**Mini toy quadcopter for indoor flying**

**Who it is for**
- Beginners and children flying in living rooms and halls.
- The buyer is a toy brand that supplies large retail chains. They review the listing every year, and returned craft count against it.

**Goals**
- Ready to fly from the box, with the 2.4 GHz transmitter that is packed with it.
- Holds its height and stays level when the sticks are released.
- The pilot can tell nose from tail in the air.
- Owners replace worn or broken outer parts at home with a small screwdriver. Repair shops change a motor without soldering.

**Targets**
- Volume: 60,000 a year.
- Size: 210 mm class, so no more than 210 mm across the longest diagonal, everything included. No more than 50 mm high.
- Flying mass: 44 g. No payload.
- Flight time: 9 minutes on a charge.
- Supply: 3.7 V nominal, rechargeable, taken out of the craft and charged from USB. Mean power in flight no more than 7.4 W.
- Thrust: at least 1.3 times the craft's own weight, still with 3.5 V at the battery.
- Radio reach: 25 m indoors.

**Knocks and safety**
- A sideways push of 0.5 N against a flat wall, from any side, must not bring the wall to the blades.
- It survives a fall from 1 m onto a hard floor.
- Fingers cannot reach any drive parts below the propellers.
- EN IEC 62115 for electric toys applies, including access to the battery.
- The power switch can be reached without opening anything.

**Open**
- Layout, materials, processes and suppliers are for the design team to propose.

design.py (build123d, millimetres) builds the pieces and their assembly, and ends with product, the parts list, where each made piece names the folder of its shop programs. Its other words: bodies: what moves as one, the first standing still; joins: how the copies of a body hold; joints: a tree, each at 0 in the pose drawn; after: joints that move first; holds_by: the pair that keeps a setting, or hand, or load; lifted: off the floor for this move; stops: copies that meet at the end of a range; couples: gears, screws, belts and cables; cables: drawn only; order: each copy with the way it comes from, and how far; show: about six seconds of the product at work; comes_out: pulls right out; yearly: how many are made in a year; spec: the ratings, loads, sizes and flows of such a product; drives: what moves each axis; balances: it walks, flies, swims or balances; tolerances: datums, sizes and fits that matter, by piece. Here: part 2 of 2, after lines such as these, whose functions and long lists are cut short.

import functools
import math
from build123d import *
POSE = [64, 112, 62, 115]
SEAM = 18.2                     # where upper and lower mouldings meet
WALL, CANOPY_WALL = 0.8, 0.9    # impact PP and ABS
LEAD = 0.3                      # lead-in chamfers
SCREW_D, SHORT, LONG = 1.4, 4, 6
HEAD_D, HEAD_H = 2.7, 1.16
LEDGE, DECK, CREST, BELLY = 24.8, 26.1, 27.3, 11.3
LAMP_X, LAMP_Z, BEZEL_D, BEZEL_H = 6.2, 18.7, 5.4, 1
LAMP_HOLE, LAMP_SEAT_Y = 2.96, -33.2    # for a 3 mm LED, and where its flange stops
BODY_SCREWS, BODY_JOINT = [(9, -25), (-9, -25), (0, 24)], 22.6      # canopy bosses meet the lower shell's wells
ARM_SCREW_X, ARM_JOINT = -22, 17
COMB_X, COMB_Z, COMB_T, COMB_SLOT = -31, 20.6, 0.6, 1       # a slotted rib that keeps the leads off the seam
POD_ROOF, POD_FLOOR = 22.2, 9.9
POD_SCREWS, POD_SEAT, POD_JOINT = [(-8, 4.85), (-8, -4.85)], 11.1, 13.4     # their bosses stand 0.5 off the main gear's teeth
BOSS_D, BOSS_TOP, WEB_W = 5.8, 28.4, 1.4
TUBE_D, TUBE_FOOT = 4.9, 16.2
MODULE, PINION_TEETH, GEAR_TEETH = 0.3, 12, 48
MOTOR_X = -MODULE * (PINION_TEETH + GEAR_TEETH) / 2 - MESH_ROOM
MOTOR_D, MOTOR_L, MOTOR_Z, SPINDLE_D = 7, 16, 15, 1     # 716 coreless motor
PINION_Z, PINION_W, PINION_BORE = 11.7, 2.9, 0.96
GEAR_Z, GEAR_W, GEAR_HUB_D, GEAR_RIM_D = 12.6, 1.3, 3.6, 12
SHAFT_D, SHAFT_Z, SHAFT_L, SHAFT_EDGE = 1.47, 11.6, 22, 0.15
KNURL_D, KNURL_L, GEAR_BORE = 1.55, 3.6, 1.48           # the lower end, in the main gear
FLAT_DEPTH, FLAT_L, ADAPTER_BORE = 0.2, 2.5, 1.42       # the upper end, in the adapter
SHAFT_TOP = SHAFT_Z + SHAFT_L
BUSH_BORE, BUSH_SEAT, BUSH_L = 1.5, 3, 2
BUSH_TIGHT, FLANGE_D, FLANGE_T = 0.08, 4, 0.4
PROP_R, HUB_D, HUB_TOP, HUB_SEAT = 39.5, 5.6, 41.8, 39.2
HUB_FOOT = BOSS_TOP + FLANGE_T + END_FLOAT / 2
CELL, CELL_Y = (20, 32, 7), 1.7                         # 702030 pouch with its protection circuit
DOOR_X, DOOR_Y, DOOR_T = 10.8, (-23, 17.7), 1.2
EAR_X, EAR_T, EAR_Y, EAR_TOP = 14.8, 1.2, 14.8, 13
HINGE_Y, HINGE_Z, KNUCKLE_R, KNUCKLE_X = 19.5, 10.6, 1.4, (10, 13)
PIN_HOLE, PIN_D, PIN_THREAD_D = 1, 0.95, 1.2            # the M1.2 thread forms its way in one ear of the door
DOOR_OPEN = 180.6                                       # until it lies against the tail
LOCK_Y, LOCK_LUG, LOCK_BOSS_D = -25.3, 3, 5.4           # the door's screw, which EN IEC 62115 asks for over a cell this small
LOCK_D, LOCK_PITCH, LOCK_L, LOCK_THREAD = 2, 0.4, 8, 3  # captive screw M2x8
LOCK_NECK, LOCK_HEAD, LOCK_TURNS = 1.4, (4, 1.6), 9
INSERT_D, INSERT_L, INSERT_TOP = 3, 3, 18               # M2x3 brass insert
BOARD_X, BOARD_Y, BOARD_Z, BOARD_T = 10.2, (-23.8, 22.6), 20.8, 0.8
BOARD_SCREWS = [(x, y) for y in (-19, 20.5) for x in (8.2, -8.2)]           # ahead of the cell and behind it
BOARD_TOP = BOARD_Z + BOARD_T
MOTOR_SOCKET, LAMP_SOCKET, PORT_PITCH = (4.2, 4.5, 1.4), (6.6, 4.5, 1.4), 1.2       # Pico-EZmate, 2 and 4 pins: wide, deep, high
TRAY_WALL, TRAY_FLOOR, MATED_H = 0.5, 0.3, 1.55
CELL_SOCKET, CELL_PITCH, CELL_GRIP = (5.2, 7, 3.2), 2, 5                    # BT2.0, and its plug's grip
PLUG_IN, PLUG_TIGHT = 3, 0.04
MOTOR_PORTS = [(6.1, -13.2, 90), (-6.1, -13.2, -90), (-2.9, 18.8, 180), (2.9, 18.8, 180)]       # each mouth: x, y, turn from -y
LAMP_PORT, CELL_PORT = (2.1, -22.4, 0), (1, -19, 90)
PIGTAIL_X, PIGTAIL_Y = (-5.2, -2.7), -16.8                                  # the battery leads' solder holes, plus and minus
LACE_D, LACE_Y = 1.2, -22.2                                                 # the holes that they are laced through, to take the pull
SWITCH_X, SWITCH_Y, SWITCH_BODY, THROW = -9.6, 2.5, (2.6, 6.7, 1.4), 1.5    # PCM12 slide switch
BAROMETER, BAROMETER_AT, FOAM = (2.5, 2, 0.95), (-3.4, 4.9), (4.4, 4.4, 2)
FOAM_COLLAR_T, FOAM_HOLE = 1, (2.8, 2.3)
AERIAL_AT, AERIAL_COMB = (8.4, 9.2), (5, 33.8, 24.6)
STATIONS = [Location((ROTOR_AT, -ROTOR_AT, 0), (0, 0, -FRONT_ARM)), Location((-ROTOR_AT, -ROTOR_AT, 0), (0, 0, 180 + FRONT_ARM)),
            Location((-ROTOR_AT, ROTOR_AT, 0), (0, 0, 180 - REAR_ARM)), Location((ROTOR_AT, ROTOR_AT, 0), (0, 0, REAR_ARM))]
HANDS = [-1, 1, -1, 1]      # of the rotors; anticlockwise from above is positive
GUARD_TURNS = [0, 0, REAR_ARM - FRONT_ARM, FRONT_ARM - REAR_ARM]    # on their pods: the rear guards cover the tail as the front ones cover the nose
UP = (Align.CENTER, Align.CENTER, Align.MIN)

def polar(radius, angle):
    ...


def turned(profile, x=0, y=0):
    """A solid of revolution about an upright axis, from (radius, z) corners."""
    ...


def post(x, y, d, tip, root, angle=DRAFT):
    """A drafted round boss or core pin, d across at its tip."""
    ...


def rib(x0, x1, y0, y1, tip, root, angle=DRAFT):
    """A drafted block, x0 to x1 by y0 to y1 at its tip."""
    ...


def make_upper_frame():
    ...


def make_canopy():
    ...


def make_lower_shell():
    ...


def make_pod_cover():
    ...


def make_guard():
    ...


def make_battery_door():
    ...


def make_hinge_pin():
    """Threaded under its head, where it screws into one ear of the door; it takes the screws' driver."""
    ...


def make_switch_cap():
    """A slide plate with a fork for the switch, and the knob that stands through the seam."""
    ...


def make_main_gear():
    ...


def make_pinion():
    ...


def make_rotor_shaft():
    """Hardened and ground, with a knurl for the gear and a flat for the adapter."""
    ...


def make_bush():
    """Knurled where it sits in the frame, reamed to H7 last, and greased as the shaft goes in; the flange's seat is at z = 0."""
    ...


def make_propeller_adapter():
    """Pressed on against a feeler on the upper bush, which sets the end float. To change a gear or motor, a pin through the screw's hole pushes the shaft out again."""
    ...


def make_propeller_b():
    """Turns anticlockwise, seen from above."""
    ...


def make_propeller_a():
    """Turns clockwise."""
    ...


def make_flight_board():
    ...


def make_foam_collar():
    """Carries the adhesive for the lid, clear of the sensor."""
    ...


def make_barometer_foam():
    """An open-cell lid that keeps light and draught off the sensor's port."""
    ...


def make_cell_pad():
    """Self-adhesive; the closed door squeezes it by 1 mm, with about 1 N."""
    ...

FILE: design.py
# ------------------------------------------------------------------ bought parts

def make_motor():
    """Can and end cap; the front face is at z = 0 and the shaft points down."""
    r = MOTOR_D / 2
    with BuildPart() as motor:
        add(turned([(SPINDLE_D / 2 + 0.02, -0.3), (1.2, -0.3), (1.2, 0), (r - LEAD, 0), (r, LEAD), (r, MOTOR_L - 1.1), (r - 0.5, MOTOR_L - 1),
                    (r - 0.8, MOTOR_L), (0, MOTOR_L), (0, MOTOR_L - 1), (SPINDLE_D / 2 + 0.02, MOTOR_L - 1)]))
    return motor.part


def make_motor_rotor():
    with BuildPart() as rotor:
        add(post(0, 0, SPINDLE_D, PINION_Z - MOTOR_Z, MOTOR_L - 1.05, 0))
        chamfer(rotor.edges().filter_by(GeomType.CIRCLE), 0.1)
    return rotor.part


def tapping_screw(length):
    r, head = SCREW_D / 2, HEAD_D / 2
    with BuildPart() as screw:
        add(turned([(0, -length), (0.15, -length), (r, 0.8 * SCREW_D - length), (r, 0), (head, 0), (head, 0.67), (0.95, HEAD_H), (0, HEAD_H)]))
        with BuildSketch(Plane.XY.offset(HEAD_H)):
            Rectangle(1.5, 0.35)
            Rectangle(0.35, 1.5)
        extrude(amount=-0.7, mode=Mode.SUBTRACT)
    return screw.part


def make_short_screw():
    return tapping_screw(SHORT)


def make_long_screw():
    return tapping_screw(LONG)


def make_door_screw():
    """Captive: it forms its way through the door once, and then turns freely there on its neck."""
    r, neck, head, start = LOCK_D / 2, LOCK_NECK / 2, LOCK_HEAD[0] / 2, LOCK_THREAD - LOCK_L
    with BuildPart() as screw:
        add(turned([(0, -LOCK_L), (r - 0.25, -LOCK_L), (r, 0.25 - LOCK_L), (r, start), (neck, start), (neck, 0), (head, 0), (head, 0.7), (1.2, LOCK_HEAD[1]), (0, LOCK_HEAD[1])]))
        with BuildSketch(Plane.XY.offset(LOCK_HEAD[1])):
            Rectangle(2.1, 0.5)
            Rectangle(0.5, 2.1)
        extrude(amount=-1, mode=Mode.SUBTRACT)
    return screw.part


def make_door_insert():
    with BuildPart() as insert:
        add(turned([(LOCK_D / 2, 0), (LOCK_D / 2, -INSERT_L), (INSERT_D / 2, -INSERT_L), (INSERT_D / 2, 0)]))
    return insert.part


def make_nose_lamp():
    with BuildPart() as lamp:
        Cylinder(1.5, 5.16, align=UP)
        fillet(lamp.edges().sort_by(Axis.Z)[-1], 1.45)
        Cylinder(1.9, 1, align=UP)
        with Locations((1.25, 0, -4), (-1.25, 0, -4)):
            Box(0.5, 0.5, 4, align=UP)
    return lamp.part


def make_cell():
    with BuildPart() as cell:
        Box(*CELL, align=UP)
        fillet(cell.edges().filter_by(Axis.Y), 1.5)
    return cell.part


def plug_nose(tight=0):
    """What enters the battery socket, with its polarising key; the mouth is at y = 0 and looks toward -y."""
    wide, high = CELL_SOCKET[0] + tight, CELL_SOCKET[2]
    with BuildPart() as nose:
        add(rib(0.5 - wide / 2, wide / 2 - 0.5, 0, PLUG_IN, 0.5, high - 0.6, 0))
        add(rib(-0.5, 0.5, 0, PLUG_IN, 1, high - 0.3, 0))
    return nose.part


def make_battery_socket():
    wide, deep, high = CELL_SOCKET
    with BuildPart() as shell:
        add(rib(-wide / 2, wide / 2, 0, deep, 0, high, 0))
        add(plug_nose(), mode=Mode.SUBTRACT)
    return shell.part


def make_battery_plug():
    wide, _, high = CELL_SOCKET
    with BuildPart() as shell:
        add([plug_nose(PLUG_TIGHT), rib(-wide / 2, wide / 2, -CELL_GRIP, 0, 0.4, high - 0.3, 0)])
    return shell.part


def flat_plug(size, tight=PLUG_TIGHT):
    """A plug that is pressed into its tray from above, keyed by a rib on each side; its leads leave at y = 0 toward -y."""
    half = (size[0] + tight) / 2 - TRAY_WALL
    with BuildPart() as shell:
        add(rib(-half, half, 0, size[1] - 2 * TRAY_WALL, TRAY_FLOOR, MATED_H, 0))
        add(rib(-half - TRAY_WALL / 2, half + TRAY_WALL / 2, 1.5, 2.5, TRAY_FLOOR, MATED_H, 0))
    return shell.part


def tray(size):
    """The surface-mount socket of such a plug."""
    with BuildPart() as shell:
        add(rib(-size[0] / 2, size[0] / 2, 0, size[1], 0, size[2], 0))
        add(flat_plug(size, 0), mode=Mode.SUBTRACT)
    return shell.part


def make_switch():
    deep, long, high = SWITCH_BODY
    with BuildPart() as body:
        add(rib(0, deep, -long / 2, long / 2, 0, high, 0))
        add(rib(0, 1.5, -0.65 - THROW / 2, 0.65 + THROW / 2, 0.25, high - 0.25, 0), mode=Mode.SUBTRACT)
    return body.part


def make_switch_slider():
    with BuildPart() as slider:
        add(rib(-1.45, 1.45, -0.65, 0.65, 0.3, SWITCH_BODY[2] - 0.3, 0))
    return slider.part


def make_barometer():
    with BuildPart() as sensor:
        Box(*BAROMETER, align=UP)
    return sensor.part


# ------------------------------------------------------------------ places

def port(x, y, turn, z=BOARD_TOP):
    return Location((x, y, z), (0, 0, turn))


def from_below(x, y, z):
    return Location((x, y, z), (180, 0, 0))


HUBS = [Location(s.position, (0, 0, turn)) for s, turn in zip(STATIONS, POSE)]
MOTORS = [s * Pos(MOTOR_X, 0, MOTOR_Z) for s in STATIONS]
PORTS = [port(*p) for p in MOTOR_PORTS]
LAMPS = [Pos(x, LAMP_SEAT_Y + 1.02, LAMP_Z) * Rot(90, 0, 0) * Rot(0, 0, 90) for x in (LAMP_X, -LAMP_X)]

if __name__ == "__main__":
    cover, guard, bush, screw, long_screw = make_pod_cover(), make_guard(), make_bush(), make_short_screw(), make_long_screw()
    motor, rotor, pinion, gear = make_motor(), make_motor_rotor(), make_pinion(), make_main_gear()
    shaft, adapter, prop_a, prop_b = make_rotor_shaft(), make_propeller_adapter(), make_propeller_a(), make_propeller_b()
    motor_socket, motor_plug, lamp = tray(MOTOR_SOCKET), flat_plug(MOTOR_SOCKET), make_nose_lamp()
    assembly = Compound(children=[
        Location() * make_upper_frame(),  # Upper frame-1
        Location() * make_lower_shell(),  # Lower shell-1
        Location() * make_canopy(),  # Canopy-1
        *[s * cover for s in STATIONS],  # Pod cover
        *[s * Rot(0, 0, turn) * guard for s, turn in zip(STATIONS, GUARD_TURNS)],  # Guard
        *[s * Pos(0, 0, BOSS_TOP) * bush for s in STATIONS],  # Bush
        *[s * from_below(0, 0, TUBE_FOOT) * bush for s in STATIONS],  # Bush
        *[m * motor for m in MOTORS],  # Motor
        *[m * rotor for m in MOTORS],  # Motor rotor
        *[s * Location((MOTOR_X, 0, PINION_Z), (0, 0, 180 / PINION_TEETH)) * pinion for s in STATIONS],  # Pinion
        *[s * gear for s in STATIONS],  # Main gear
        *[h * Pos(0, 0, SHAFT_Z) * shaft for h in HUBS],  # Rotor shaft
        *[h * adapter for h in HUBS],  # Propeller adapter
        HUBS[0] * prop_a,  # Front propeller A-1
        HUBS[1] * prop_b,  # Front propeller B-1
        HUBS[2] * prop_a,  # Rear propeller A-1
        HUBS[3] * prop_b,  # Rear propeller B-1
        *[h * Pos(0, 0, HUB_SEAT) * screw for h in HUBS],  # Propeller screw
        *[s * from_below(x, y, POD_SEAT) * long_screw for s in STATIONS for x, y in POD_SCREWS],  # Pod screw
        *[s * from_below(ARM_SCREW_X, 0, ARM_JOINT - WALL) * screw for s in STATIONS],  # Shell screw
        *[from_below(x, y, BODY_JOINT - WALL) * screw for x, y in BODY_SCREWS],  # Shell screw
        *[from_below(x, y, BOARD_Z) * screw for x, y in BOARD_SCREWS],  # Board screw
        Pos(0, 0, BOARD_Z) * make_flight_board(),  # Flight board-1
        *[p * motor_socket for p in PORTS],  # Motor socket
        *[p * motor_plug for p in PORTS],  # Motor plug
        port(*LAMP_PORT) * tray(LAMP_SOCKET),  # Lamp socket-1
        port(*LAMP_PORT) * flat_plug(LAMP_SOCKET),  # Lamp plug-1
        port(*CELL_PORT, BELLY) * make_battery_socket(),  # Battery socket-1
        port(*CELL_PORT, BELLY) * make_battery_plug(),  # Battery plug-1
        Pos(*BAROMETER_AT, BOARD_TOP) * make_barometer(),  # Barometer-1
        Pos(*BAROMETER_AT, BOARD_TOP) * make_foam_collar(),  # Foam collar-1
        Pos(*BAROMETER_AT, BOARD_TOP + FOAM_COLLAR_T) * make_barometer_foam(),  # Barometer foam-1
        Pos(SWITCH_X, SWITCH_Y, BOARD_TOP) * make_switch(),  # Switch-1
        Pos(SWITCH_X, SWITCH_Y - THROW / 2, BOARD_TOP) * make_switch_slider(),  # Switch slider-1
        Pos(0, SWITCH_Y - THROW / 2, 0) * make_switch_cap(),  # Switch cap-1
        *[p * lamp for p in LAMPS],  # Nose lamp
        Pos(0, CELL_Y, BELLY) * make_cell(),  # Battery-1
        from_below(0, CELL_Y, BOARD_Z) * make_cell_pad(),  # Cell pad-1
        Location() * make_battery_door(),  # Battery door-1
        Location((-EAR_X - EAR_T, HINGE_Y, HINGE_Z), (0, 90, 0)) * make_hinge_pin(),  # Hinge pin-1
        Pos(0, LOCK_Y, INSERT_TOP) * make_door_insert(),  # Door insert-1
        from_below(0, LOCK_Y, BELLY - DOOR_T) * make_door_screw(),  # Door screw-1
    ])


# ------------------------------------------------------------------ product

CORNERS = ["front left", "front right", "rear right", "rear left"]
PROPELLERS = ["Front propeller A-1", "Front propeller B-1", "Rear propeller A-1", "Rear propeller B-1"]
FOUR = range(1, 5)
WHITE, LIME = "#f2f2f5 plastic", "#b9d61e plastic"
ABOVE, BELOW = [0, 0, 1], [0, 0, -1]
LEAD_D, CELL_LEAD_D = 0.5, 0.9                          # 30 AWG, the thinnest that Pico-EZmate contacts crimp, and 26 AWG
LEAD_Z = (TRAY_FLOOR + MATED_H) / 2                     # where leads leave a flat plug
FINE_BAND, BORE_BAND = [-0.03, 0.03], [-0.035, 0.035]   # moulded holes of press fits, to 1 mm and over it
KNURL_BAND = [-0.01, 0.04]                              # over the crests of a rolled knurl or thread


def copies(name, numbers=FOUR):
    return [f"{name}-{n}" for n in numbers]


def held(band, *points):
    """The round faces at these points of a piece, with the band that their diameter is held to."""
    return {"features": [{"at": list(point), "size": band} for point in points]}


def way(place, point, direction):
    """A point of a cable and its heading there, given in the frame of a place."""
    at = (place * Pos(*point)).position
    return ["frame", list(at), list(((place * Pos(*(Vector(point) + Vector(direction)))).position - at).normalized())]


def ways(*stations, side=1):
    """Points of a cable with their headings; side -1 mirrors them to the right of the craft."""
    return [way(Pos(), (side * x, y, z), (side * u, v, w)) for (x, y, z), (u, v, w) in stations]


def u_turn(start, end, heading):
    """Three points of a half circle that leaves start along heading."""
    across = Vector(end) - Vector(start)
    return [(start, heading), (Vector(start) + across / 2 + Vector(heading) * (across.length / 2), across), (end, -Vector(heading))]


def service_loop(k, lane):
    """Spare lead that lets a motor's plug be held 10 mm above its socket: under the canopy in front, in the tail behind."""
    side, d = math.copysign(1, MOTOR_PORTS[k][0]), 0.3 * lane
    if k < 2:
        return ways(((11.2 + d, -15.9 + d, 22.2), (-0.3, 0.3, 1)), ((10.2 + d, -14.6, 25.2), (-0.2, 0.4, 1)), ((9.6 + d, -11.6, 27.6 + d), (0, 1, 0)),
                    ((9.9 + d, -9, 25.4 + d), (0, 0, -1)), ((9.1 + d, -11.6, 22.9 + 2 * d), (-0.7, -1, -0.1)), side=side)
    return ways(((10.6, 25.2 + d, 21.2 + d), (-1, 0.6, 0.15)), ((9.3, 28.2, 22 + d), (-0.1, 1, 0.1)), ((6.7, 31, 22.5 + d), (-1, 0, 0.1)),
                ((3.9 - d, 28, 23 + d), (-0.1, -1, 0)), ((3.5 - d, 23.5, 23), (-0.1, -1, 0)), side=side)


def motor_lead(k, side):
    """From the end cap over the can's edge, down the tower, along the arm past its boss, through the comb, and in a loop to the plug."""
    pod, y, top, run = STATIONS[k], side * 0.3, MOTOR_Z + MOTOR_L, SEAM + 1.3
    down, bend = MOTOR_X - MOTOR_D / 2 - 0.3, 1.6
    across, rise = polar(bend, 45)
    return [way(pod, (down + bend + across, y, top), (-1, 0, 1)), way(pod, (down + bend, y, top - rise + bend), (-1, 0, 0)),
            way(pod, (down, y, top - rise), BELOW), way(pod, (down, y, run + 1.8), BELOW), way(pod, (down - 1.8, y, run), (-1, 0, 0)),
            way(pod, (ARM_SCREW_X, side * 2.3, run), (-1, 0, 0)), way(pod, (COMB_X, side * LEAD_D / 2, COMB_Z), (-1, 0, 0)),
            *service_loop(k, side * math.copysign(1, MOTOR_PORTS[k][0])), way(PORTS[k], (side * PORT_PITCH / 2, 0, LEAD_Z), (0, 1, 0))]


def lamp_lead(k, leg):
    """Up through the deck's window and in a loop under the canopy: long enough to hold the plug above the deck while the belly is closed."""
    side = 1 - 2 * k
    pin, lane, z = side * PORT_PITCH * (1 + leg / 2), 4.4 + 0.3 * leg, LAMP_Z + leg * 1.25
    over = LAMP_PORT[0] / 2 + pin
    return [way(LAMPS[k], (leg * 1.25, 0, -4), BELOW),
            *ways(((side * (lane + 0.8), -26, z + 1.7), (-0.5 * side, 0.2, 1)), ((side * lane, -26, 24.6), (-0.3 * side, 0, 1)),
                  (((side * lane + over) / 2, -28.4, 26.8), (-0.4 * side, -1, 0)), ((over, -30.7, 24.7), BELOW),
                  ((over + 0.4, -28.4, BOARD_TOP + LEAD_Z), (0.15, 1, 0))),
            way(port(*LAMP_PORT), (pin, 0, LEAD_Z), (0, 1, 0))]


def cell_lead(side):
    """From the cell's protection circuit across the bay and back into the plug."""
    y, pin, low, end = -16.4 - 0.55 * side, CELL_PORT[1] - side * CELL_PITCH / 2, BELLY + CELL_SOCKET[2] / 2, CELL_PORT[0] + CELL_GRIP
    return ways(((-6.6 - side, CELL_Y - CELL[1] / 2, 15.6), (1, -1, 0)), ((-0.5, y, 15.7), (1, 0, 0)), *u_turn((end, y, 17.9), (end, pin, low), (1, 0, 0)))


def pigtail(side):
    """From its solder hole over the board, down through the lacing hole, and folded twice to the socket: it draws 20 mm out of the bay."""
    x, pin, low, end = PIGTAIL_X[side > 0], CELL_PORT[1] - side * CELL_PITCH / 2, BELLY + CELL_SOCKET[2] / 2, CELL_PORT[0] - CELL_SOCKET[1]
    z, back = 18.45 + side * CELL_LEAD_D / 2, -16.5
    return ways(*u_turn((x, PIGTAIL_Y, BOARD_TOP), (x, LACE_Y, BOARD_TOP), ABOVE), ((x + BOARD_TOP - z, LACE_Y + LEAD, z), (1, 0, 0)),
                *u_turn((0.6, LACE_Y + LEAD, z), (0.6, back, z), (1, 0, 0)), *u_turn((end, back, z), (end, pin, low), (-1, 0, 0)))


def aerial():
    """A quarter wave of stiff wire, laid round the inside of the tail and into its comb."""
    (x, y), (end, back, z) = AERIAL_AT, AERIAL_COMB
    return ways(((x, y, BOARD_TOP + LEAD_D / 2), (0, 1, 0)), ((x + 2.4, y + 8, z - 0.6), (0.2, 1, 0.2)), ((x + 1.6, y + 20, z), (-0.15, 1, 0)),
                ((end, back, z), (-1, 0, 0)), ((end - 2, back, z), (-1, 0, 0)))


product = {
    "name": "X4 210 toy quadcopter",
    "yearly": 60000,
    "balances": True,
    "pieces": {
        "Upper frame": {"folder": "upper_frame", "material": "PP", "finish": WHITE},
        "Lower shell": {"folder": "lower_shell", "material": "PP", "finish": WHITE},
        "Canopy": {"folder": "canopy", "material": "ABS", "finish": WHITE},
        "Pod cover": {"folder": "pod_cover", "material": "PP", "finish": WHITE},
        "Battery door": {"folder": "battery_door", "material": "PP", "finish": WHITE},
        "Switch cap": {"folder": "switch_cap", "material": "PP", "finish": WHITE},
        "Guard": {"folder": "guard", "material": "PP", "finish": WHITE},
        "Front propeller A": {"folder": "propeller_a", "material": "PP", "finish": LIME},
        "Front propeller B": {"folder": "propeller_b", "material": "PP", "finish": LIME},
        "Rear propeller A": {"folder": "propeller_a", "material": "PP", "finish": WHITE},
        "Rear propeller B": {"folder": "propeller_b", "material": "PP", "finish": WHITE},
        "Propeller adapter": {"folder": "propeller_adapter", "material": "acetal (POM)", "finish": "white plastic"},
        "Main gear": {"folder": "main_gear", "material": "acetal (POM)", "finish": "white plastic"},
        "Pinion": {"folder": "pinion", "material": "acetal (POM)", "finish": "white plastic"},
        "Rotor shaft": {"folder": "rotor_shaft", "material": "stainless steel 420", "finish": "stainless steel"},
        "Hinge pin": {"folder": "hinge_pin", "material": "stainless steel 304", "finish": "stainless steel"},
        "Bush": {"folder": "bush", "material": "brass C260", "finish": "brass"},
        "Flight board": {"folder": "flight_board", "material": "FR4", "finish": "green"},
        "Foam collar": {"folder": "foam_collar", "material": "foam", "finish": "black foam"},
        "Barometer foam": {"folder": "barometer_foam", "material": "foam", "finish": "black foam"},
        "Cell pad": {"folder": "cell_pad", "material": "foam", "finish": "black foam"},
        "Motor": {"bought": "coreless DC motor 716, 3.7 V 1 A, 1.0 ohm, 55000 rpm", "finish": "nickel", "material": "steel", "grams": 2.6},
        "Motor rotor": {"bought": "coreless DC motor 716, 3.7 V 1 A, 1.0 ohm, 55000 rpm", "finish": "steel", "material": "steel", "grams": 0.1},
        "Battery": {"bought": "lithium-polymer cell 3.7 V 300 mAh 25C with protection circuit", "finish": "aluminium", "grams": 8},
        "Battery socket": {"bought": "BT2.0 socket on leads, 2 pins at 2.0 mm, 9 A", "finish": "white plastic", "material": "PA6", "grams": 0.15},
        "Battery plug": {"bought": "BT2.0 plug, 2 pins at 2.0 mm, 9 A", "finish": "white plastic", "material": "PA6", "grams": 0.1},
        "Motor socket": {"bought": "Pico-EZmate socket 78171-0002, 2 pins at 1.2 mm, 2.5 A", "finish": "ivory plastic", "material": "PA6", "grams": 0.06},
        "Motor plug": {"bought": "Pico-EZmate plug 78172-0002, 2 pins at 1.2 mm, 2.5 A", "finish": "ivory plastic", "material": "PA6", "grams": 0.04},
        "Lamp socket": {"bought": "Pico-EZmate socket 78171-0004, 4 pins at 1.2 mm", "finish": "ivory plastic", "material": "PA6", "grams": 0.08},
        "Lamp plug": {"bought": "Pico-EZmate plug 78172-0004, 4 pins at 1.2 mm", "finish": "ivory plastic", "material": "PA6", "grams": 0.04},
        "Switch": {"bought": "slide switch PCM12, 6 V 0.3 A", "finish": "nickel", "material": "steel", "grams": 0.06},
        "Switch slider": {"bought": "slide switch PCM12, 6 V 0.3 A", "finish": "black plastic", "material": "PA6", "grams": 0.01},
        "Barometer": {"bought": "pressure sensor BMP280", "finish": "nickel", "grams": 0.01},
        "Nose lamp": {"bought": "LED 3", "finish": "clear"},
        "Propeller screw": {"bought": f"TAPPING {SCREW_D}x{SHORT}"},
        "Shell screw": {"bought": f"TAPPING {SCREW_D}x{SHORT}"},
        "Board screw": {"bought": f"TAPPING {SCREW_D}x{SHORT}"},
        "Pod screw": {"bought": f"TAPPING {SCREW_D}x{LONG}"},
        "Door screw": {"bought": f"captive pan head screw M{LOCK_D}x{LOCK_L}, cross recess", "finish": "zinc steel", "material": "steel",
                       "threads": [{"male": True, "d": LOCK_D, "pitch": LOCK_PITCH, "from": [0, 0, LOCK_THREAD - LOCK_L], "to": [0, 0, -LOCK_L]}]},
        "Door insert": {"bought": f"INSERT M{LOCK_D}x{INSERT_L}"},
    },
    "bodies": {
        "frame": ["Upper frame-1"],
        **{f"{c} rotor": [f"Rotor shaft-{n}", f"Main gear-{n}", f"Propeller adapter-{n}", p, f"Propeller screw-{n}"] for n, c, p in zip(FOUR, CORNERS, PROPELLERS)},
        **{f"{c} motor": [f"Motor rotor-{n}", f"Pinion-{n}"] for n, c in zip(FOUR, CORNERS)},
        "door": ["Battery door-1", "Hinge pin-1"],
        "door screw": ["Door screw-1"],
        "switch": ["Switch slider-1", "Switch cap-1"],
    },
    "joins": [
        *[[c, "Upper frame-1", "press"] for c in copies("Bush", range(1, 9)) + copies("Motor")],
        *[[c, "Upper frame-1", "snap"] for c in copies("Guard")],
        *[[f"{a}-{n}", f"{b}-{n}", "press"] for n in FOUR for a, b in (
            ("Pinion", "Motor rotor"), ("Main gear", "Rotor shaft"), ("Propeller adapter", "Rotor shaft"))],
        *[[c, "Flight board-1", "solder"] for c in [*copies("Motor socket"), "Lamp socket-1", "Switch-1", "Barometer-1"]],
        *[[c, "Lower shell-1", "press"] for c in copies("Nose lamp", (1, 2))],
        # The plugs hold by their sprung contacts and a friction lock, and pull out by hand
        *[[f"Motor plug-{n}", f"Motor socket-{n}", "press"] for n in FOUR], ["Lamp plug-1", "Lamp socket-1", "press"],
        # The plug comes on the cell's leads; with its socket it hangs on the pigtail and lies loose on the door
        ["Battery plug-1", "Battery socket-1", "press"],
        ["Foam collar-1", "Flight board-1", "glue"], ["Barometer foam-1", "Foam collar-1", "glue"], ["Cell pad-1", "Flight board-1", "glue"],
        # The hinge pin's thread forms its way in the door's ear, and screws out again
        ["Hinge pin-1", "Battery door-1", "press"], ["Door insert-1", "Lower shell-1", "press"],
    ],
    # These press fits stay tight at both ends of their bands: lift pulls the propeller's adapter straight off its shaft.
    "tolerances": {
        "Propeller adapter": held(BORE_BAND, (-ADAPTER_BORE / 2, 0, (HUB_FOOT + SHAFT_TOP) / 2)),
        "Pinion": held(FINE_BAND, (PINION_BORE / 2, 0, PINION_W / 2)),
        "Main gear": held(BORE_BAND, (GEAR_BORE / 2, 0, GEAR_Z)),
        "Battery door": held(FINE_BAND, *[(s * (EAR_X + EAR_T / 2), HINGE_Y + PIN_HOLE / 2, HINGE_Z) for s in (1, -1)]),
        "Upper frame": held(BORE_BAND, *[(s * Pos(BUSH_SEAT / 2, 0, z)).position for s in STATIONS for z in (TUBE_FOOT + BUSH_L / 2, BOSS_TOP - BUSH_L / 2)]),
        "Rotor shaft": held(KNURL_BAND, (KNURL_D / 2, 0, KNURL_L / 2)),
        "Hinge pin": held(KNURL_BAND, (PIN_THREAD_D / 2, 0, EAR_T / 2)),
        "Bush": held(KNURL_BAND, ((BUSH_SEAT + BUSH_TIGHT) / 2, 0, -BUSH_L / 2)),
    },
    "joints": [
        *[{"name": f"{c} rotor", "type": "hinge", "on": "frame", "moves": f"{c} rotor", "at": list((s * Pos(0, 0, POD_ROOF)).position), "axis": ABOVE} for c, s in zip(CORNERS, STATIONS)],
        *[{"name": f"{c} motor", "type": "hinge", "on": "frame", "moves": f"{c} motor", "at": list(m.position), "axis": ABOVE} for c, m in zip(CORNERS, MOTORS)],
        {"name": "door", "type": "hinge", "on": "frame", "moves": "door", "at": [0, HINGE_Y, HINGE_Z], "axis": [1, 0, 0], "range": [0, DOOR_OPEN],
         "after": {"door screw": 360 * LOCK_TURNS}, "holds_by": ["Battery door-1", "Lower shell-1"], "lifted": True},
        # Once it is out of its insert, the screw swings away with the door
        {"name": "door screw", "type": "screw", "on": "frame", "moves": "door screw", "at": [0, LOCK_Y, BELLY], "axis": BELOW, "pitch": LOCK_PITCH,
         "range": [0, 360 * LOCK_TURNS], "comes_out": True},
        # The switch is on at 0, with its knob forward.
        {"name": "switch", "type": "slide", "on": "frame", "moves": "switch", "at": [SWITCH_X, SWITCH_Y, BOARD_TOP], "axis": [0, 1, 0], "range": [0, THROW],
         "holds_by": ["Switch slider-1", "Switch-1"]},
    ],
    "stops": [{"joint": "door", "at": angle, "between": ["Battery door-1", "Lower shell-1"]} for angle in (0, DOOR_OPEN)]
    + [{"joint": "switch", "at": end, "between": ["Switch slider-1", "Switch-1"]} for end in (0, THROW)],
    "couples": [{"follows": f"{c} motor", "drive": f"{c} rotor", "ratio": -GEAR_TEETH / PINION_TEETH, "between": [f"Pinion-{n}", f"Main gear-{n}"]} for n, c in zip(FOUR, CORNERS)],
    # A motor gives 0.63 mN m an ampere over 0.08 A, through 48:12 at 90%. Hover takes 1.0 mN m at 7,200 rpm and 0.5 A, at 70% throttle.
    # 9,000 rpm and 19 g of lift a rotor take 1.5 mN m and 0.74 A, for which the cell must give 3.61 V: 2.37 V induced, 0.74 V in the winding,
    # 0.11 V in leads, plug, transistor and shunt, and 0.39 V in the cell and its way to the board. At 3.5 V a rotor still lifts 18 g.
    # The current limit of 1 A gives 2.1 mN m.
    "drives": [{"joint": f"{c} rotor", "by": [f"Motor-{n}", f"Motor rotor-{n}"], "rated": 0.0015, "peak": 0.0021, "speed": 54000, "brake": False} for n, c in zip(FOUR, CORNERS)],
    # Rails: VBAT, 3.7 V from the cell, 1.5 A mean and 4 A peak, by plug and pigtail to J1; the cell's own circuit cuts it on a short or when flat.
    #        VSW, the same behind transistor Q5, which the slide switch turns on; off, it cuts motors, lamps and logic.
    #        +3V0, 60 mA from regulator U5, for controller U1, radio U2, gyro U3 and barometer U4.
    # Motors: from VSW at J2 to J5, plus on pin 1; clockwise ones on red and blue leads, the others on white and black. Q1 to Q4 switch them low-side,
    #        each through a shunt of 30 milliohms (R14 to R17) that U1 reads in every pulse. It shortens the pulses to hold 1 A, and stops all four
    #        when one shows no induced voltage (pulses of about 3 A) for 0.1 s: a blocked winding takes 0.3 J and warms by a few degrees.
    # Nose lamps: 8 mA each from VSW through R8 and R9 at J6, switched by Q6; U1 flashes them for binding, calibration, a low cell and a blocked rotor.
    # Aerial: wire on pad J7, its far end free. There are no brakes, encoders or fans.
    "cables": [
        *[{"d": LEAD_D, "finish": f"{colour} plastic", "through": motor_lead(k, side)} for k in range(4)
          for side, colour in zip((-1, 1), ("red", "blue") if HANDS[k] < 0 else ("white", "black"))],
        *[{"d": LEAD_D, "finish": f"{colour} plastic", "through": lamp_lead(k, leg)} for k in (0, 1) for leg, colour in ((1, "red"), (-1, "black"))],
        *[{"d": CELL_LEAD_D, "finish": f"{colour} plastic", "through": lead(side)} for lead in (cell_lead, pigtail) for side, colour in ((-1, "red"), (1, "black"))],
        {"d": LEAD_D, "finish": "white plastic", "through": aerial()},
    ],
    # Each motor's leads are laid into their comb and its plug is hung out through the deck's window before the board goes in; the lamps' plug follows as the
    # belly closes. All five are then pressed home from above. The cell is plugged in outside the bay and goes in with its plug
    "order": [
        {"put": ["Upper frame-1"]},
        {"put": copies("Bush"), "from": ABOVE, "travel": 15},
        {"put": copies("Bush", range(5, 9)), "from": BELOW, "travel": 15},
        *[step for n in FOUR for step in (
            {"group": f"motor {n}", "steps": [{"put": [f"Motor-{n}", f"Motor rotor-{n}"]}, {"put": [f"Pinion-{n}"], "from": BELOW, "travel": 8}]},
            {"put": [f"@motor {n}"], "from": BELOW, "travel": 25},
            {"group": f"shaft {n}", "steps": [{"put": [f"Main gear-{n}"]}, {"put": [f"Rotor shaft-{n}"], "from": ABOVE, "travel": 10}]},
            {"put": [f"@shaft {n}"], "from": BELOW, "travel": 28})],
        {"put": copies("Propeller adapter"), "from": ABOVE, "travel": 12},
        {"group": "board", "steps": [
            {"put": ["Flight board-1"]},
            {"put": [*copies("Motor socket"), "Lamp socket-1", "Barometer-1"], "from": ABOVE, "travel": 8},
            {"put": ["Switch-1", "Switch slider-1"], "from": ABOVE, "travel": 8},
            {"put": ["Foam collar-1"], "from": ABOVE, "travel": 8},
            {"put": ["Barometer foam-1"], "from": ABOVE, "travel": 8}]},
        {"put": ["@board"], "from": BELOW, "travel": 20},
        {"put": copies("Board screw"), "from": BELOW, "travel": 15},
        {"put": ["Cell pad-1"], "from": BELOW, "travel": 15},
        {"put": ["Switch cap-1"], "from": BELOW, "travel": 15},
        {"group": "belly", "steps": [
            {"put": ["Lower shell-1"]},
            {"put": ["Door insert-1"], "from": ABOVE, "travel": 12},
            {"put": copies("Nose lamp", (1, 2)), "path": [[0, 4.3, 0], [0, 0, 12]]}]},
        {"put": ["@belly"], "from": BELOW, "travel": 20},
        {"put": [*copies("Motor plug"), "Lamp plug-1"], "from": ABOVE, "travel": 6},
        {"put": ["Canopy-1"], "from": ABOVE, "travel": 20},
        {"put": copies("Shell screw", range(1, 8)), "from": BELOW, "travel": 25},
        {"put": copies("Pod cover"), "from": BELOW, "travel": 15},
        {"put": copies("Pod screw", range(1, 9)), "from": BELOW, "travel": 20},
        {"put": copies("Guard"), "from": ABOVE, "travel": 20},
        {"put": PROPELLERS, "from": ABOVE, "travel": 15},
        {"put": copies("Propeller screw"), "from": ABOVE, "travel": 12},
        {"group": "connector", "steps": [{"put": ["Battery socket-1"]}, {"put": ["Battery plug-1"], "from": [1, 0, 0], "travel": 8}]},
        {"put": ["@connector"], "from": BELOW, "travel": 12},
        {"put": ["Battery-1"], "from": BELOW, "travel": 20},
        {"put": ["Battery door-1"], "from": BELOW, "travel": 22},
        {"put": ["Hinge pin-1"], "from": [-1, 0, 0], "travel": 90},
        {"put": ["Door screw-1"], "from": BELOW, "travel": 15},
    ],
    "show": [
        {"light": True, "seconds": 0.5},
        {"move": {f"{c} rotor": hand * 720 for c, hand in zip(CORNERS, HANDS)}, "seconds": 2},
        {"move": {f"{c} rotor": hand * 4320 for c, hand in zip(CORNERS, HANDS)}, "seconds": 3.5, "steady": True},
    ],
    "spec": {"grams": 44, "volts": 3.7, "watts": 7.4, "run_hours": 0.15},
}
